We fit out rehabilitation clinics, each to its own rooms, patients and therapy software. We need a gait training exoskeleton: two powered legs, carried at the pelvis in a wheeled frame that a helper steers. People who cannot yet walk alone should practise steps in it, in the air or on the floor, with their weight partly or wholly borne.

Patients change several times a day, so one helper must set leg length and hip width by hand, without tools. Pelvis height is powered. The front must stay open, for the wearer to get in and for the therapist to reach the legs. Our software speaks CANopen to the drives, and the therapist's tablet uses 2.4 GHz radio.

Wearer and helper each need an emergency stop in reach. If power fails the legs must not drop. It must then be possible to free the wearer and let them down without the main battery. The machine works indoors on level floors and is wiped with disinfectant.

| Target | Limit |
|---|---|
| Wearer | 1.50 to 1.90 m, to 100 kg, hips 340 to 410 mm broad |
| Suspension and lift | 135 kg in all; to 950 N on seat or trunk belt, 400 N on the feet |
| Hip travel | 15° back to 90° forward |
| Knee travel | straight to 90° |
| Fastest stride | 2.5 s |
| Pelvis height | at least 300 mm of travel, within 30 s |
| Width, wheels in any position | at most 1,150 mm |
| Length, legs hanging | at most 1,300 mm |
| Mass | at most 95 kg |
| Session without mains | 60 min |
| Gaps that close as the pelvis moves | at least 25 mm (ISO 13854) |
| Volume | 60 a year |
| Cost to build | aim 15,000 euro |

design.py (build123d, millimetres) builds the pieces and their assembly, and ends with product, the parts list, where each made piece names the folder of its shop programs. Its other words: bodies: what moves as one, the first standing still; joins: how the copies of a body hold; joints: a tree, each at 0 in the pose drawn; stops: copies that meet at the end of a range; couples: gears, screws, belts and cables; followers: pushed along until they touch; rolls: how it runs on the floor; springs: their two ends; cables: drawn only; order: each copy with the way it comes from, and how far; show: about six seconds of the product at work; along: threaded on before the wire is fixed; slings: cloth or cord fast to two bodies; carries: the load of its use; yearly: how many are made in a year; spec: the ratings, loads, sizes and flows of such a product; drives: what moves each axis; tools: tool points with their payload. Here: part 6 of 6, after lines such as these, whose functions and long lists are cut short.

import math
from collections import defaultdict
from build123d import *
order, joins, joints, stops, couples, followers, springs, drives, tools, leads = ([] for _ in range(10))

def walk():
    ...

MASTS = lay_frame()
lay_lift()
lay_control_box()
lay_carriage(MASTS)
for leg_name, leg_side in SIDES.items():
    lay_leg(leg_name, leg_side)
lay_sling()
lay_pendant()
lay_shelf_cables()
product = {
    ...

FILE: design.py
    # Supply: the 25.2 V 12 Ah pack (29.4 V full, 60 A, 100 A peak, its own fuse) feeds the controller board by 2 x 10 mm2 and a keyed, hooded plug; the charge socket has a 3 A fuse.
    #   Switched rail, 1.2 A: through a 2 A fuse and the main switch to the stop chains, the end switches, the logic and, by a 1.1 A polyfuse, the logic of all five drives.
    #   Drive bus: through two 100 A contactors in series, precharged through two fusible resistors. Each branch has its fuse: each leg 22 A rated, 44 A for a second, 25 A; lift 12 A, 15 A; brake resistor 3 A, 4 A.
    #   Two stop chains run through the box's stop button and the pendant's; each holds a force-guided relay, and that a contactor. A stop cuts motors and brake coils; the encoders stay alive.
    #   The relays stay dropped until the reset button is pressed, which works only when both, and both contactors, have opened. The microcontroller reads each chain, that loop and the bus.
    #   Release rail, 1.7 A: from the 0.6 Ah reserve pack, which the battery keeps full, through a 3 A fuse, the release switch and the pendant's two release keys to the joint brakes, 0.85 A a leg.
    #     The switch also breaks a stop chain, so the motors are dead: a leg swings free only while its key is held, the sling bears the wearer, and the rescue wheel lets him down.
    #   Logic rails, 5 V 1 A and 3.3 V 0.5 A: microcontroller with crystal, CAN transceiver, radio for the therapist's tablet (antenna on the cover), load cell.
    # Each leg cable (2 x 2.5 mm2, logic and release cores, a CAN pair) goes to the hip's servo drive (11 A from the rail; 15 A, 30 A peak in the phases) and on to the knee's.
    #   From each servo's socket: motor phases (3 x 1 mm2, black), rotor encoder and output encoder (5 V and SPI, grey), brake (24 V 0.4 A, red), which the release core feeds through a diode.
    # Lift motor (24 V 12 A, drive and encoder built in): its own cable, 2 x 1.5 mm2 with logic and CAN. Its two end switches and the load cell: three inputs of the board.
    # Pendant (yellow cord): two stop contacts, four keys and two release keys. Brake resistor (10 ohm, blue lead, 4 x 0.5 mm2): switched in when the motors feed back; its thermal contact lies in a stop chain.
    "cables": leads,
    "order": order,
    "carries": [{"on": ["Foot plate-1", "Foot plate-2"], "newtons": 400}, {"on": ["Seat sling-1"], "newtons": 950}],  # 135 kg in all
    "show": walk(),
    "spec": {"grams": 71000, "volts": 25.2,
             "loads": [{"on": "Belt plate-1", "newtons": 950, "way": [0, 0, -1]}]},
}
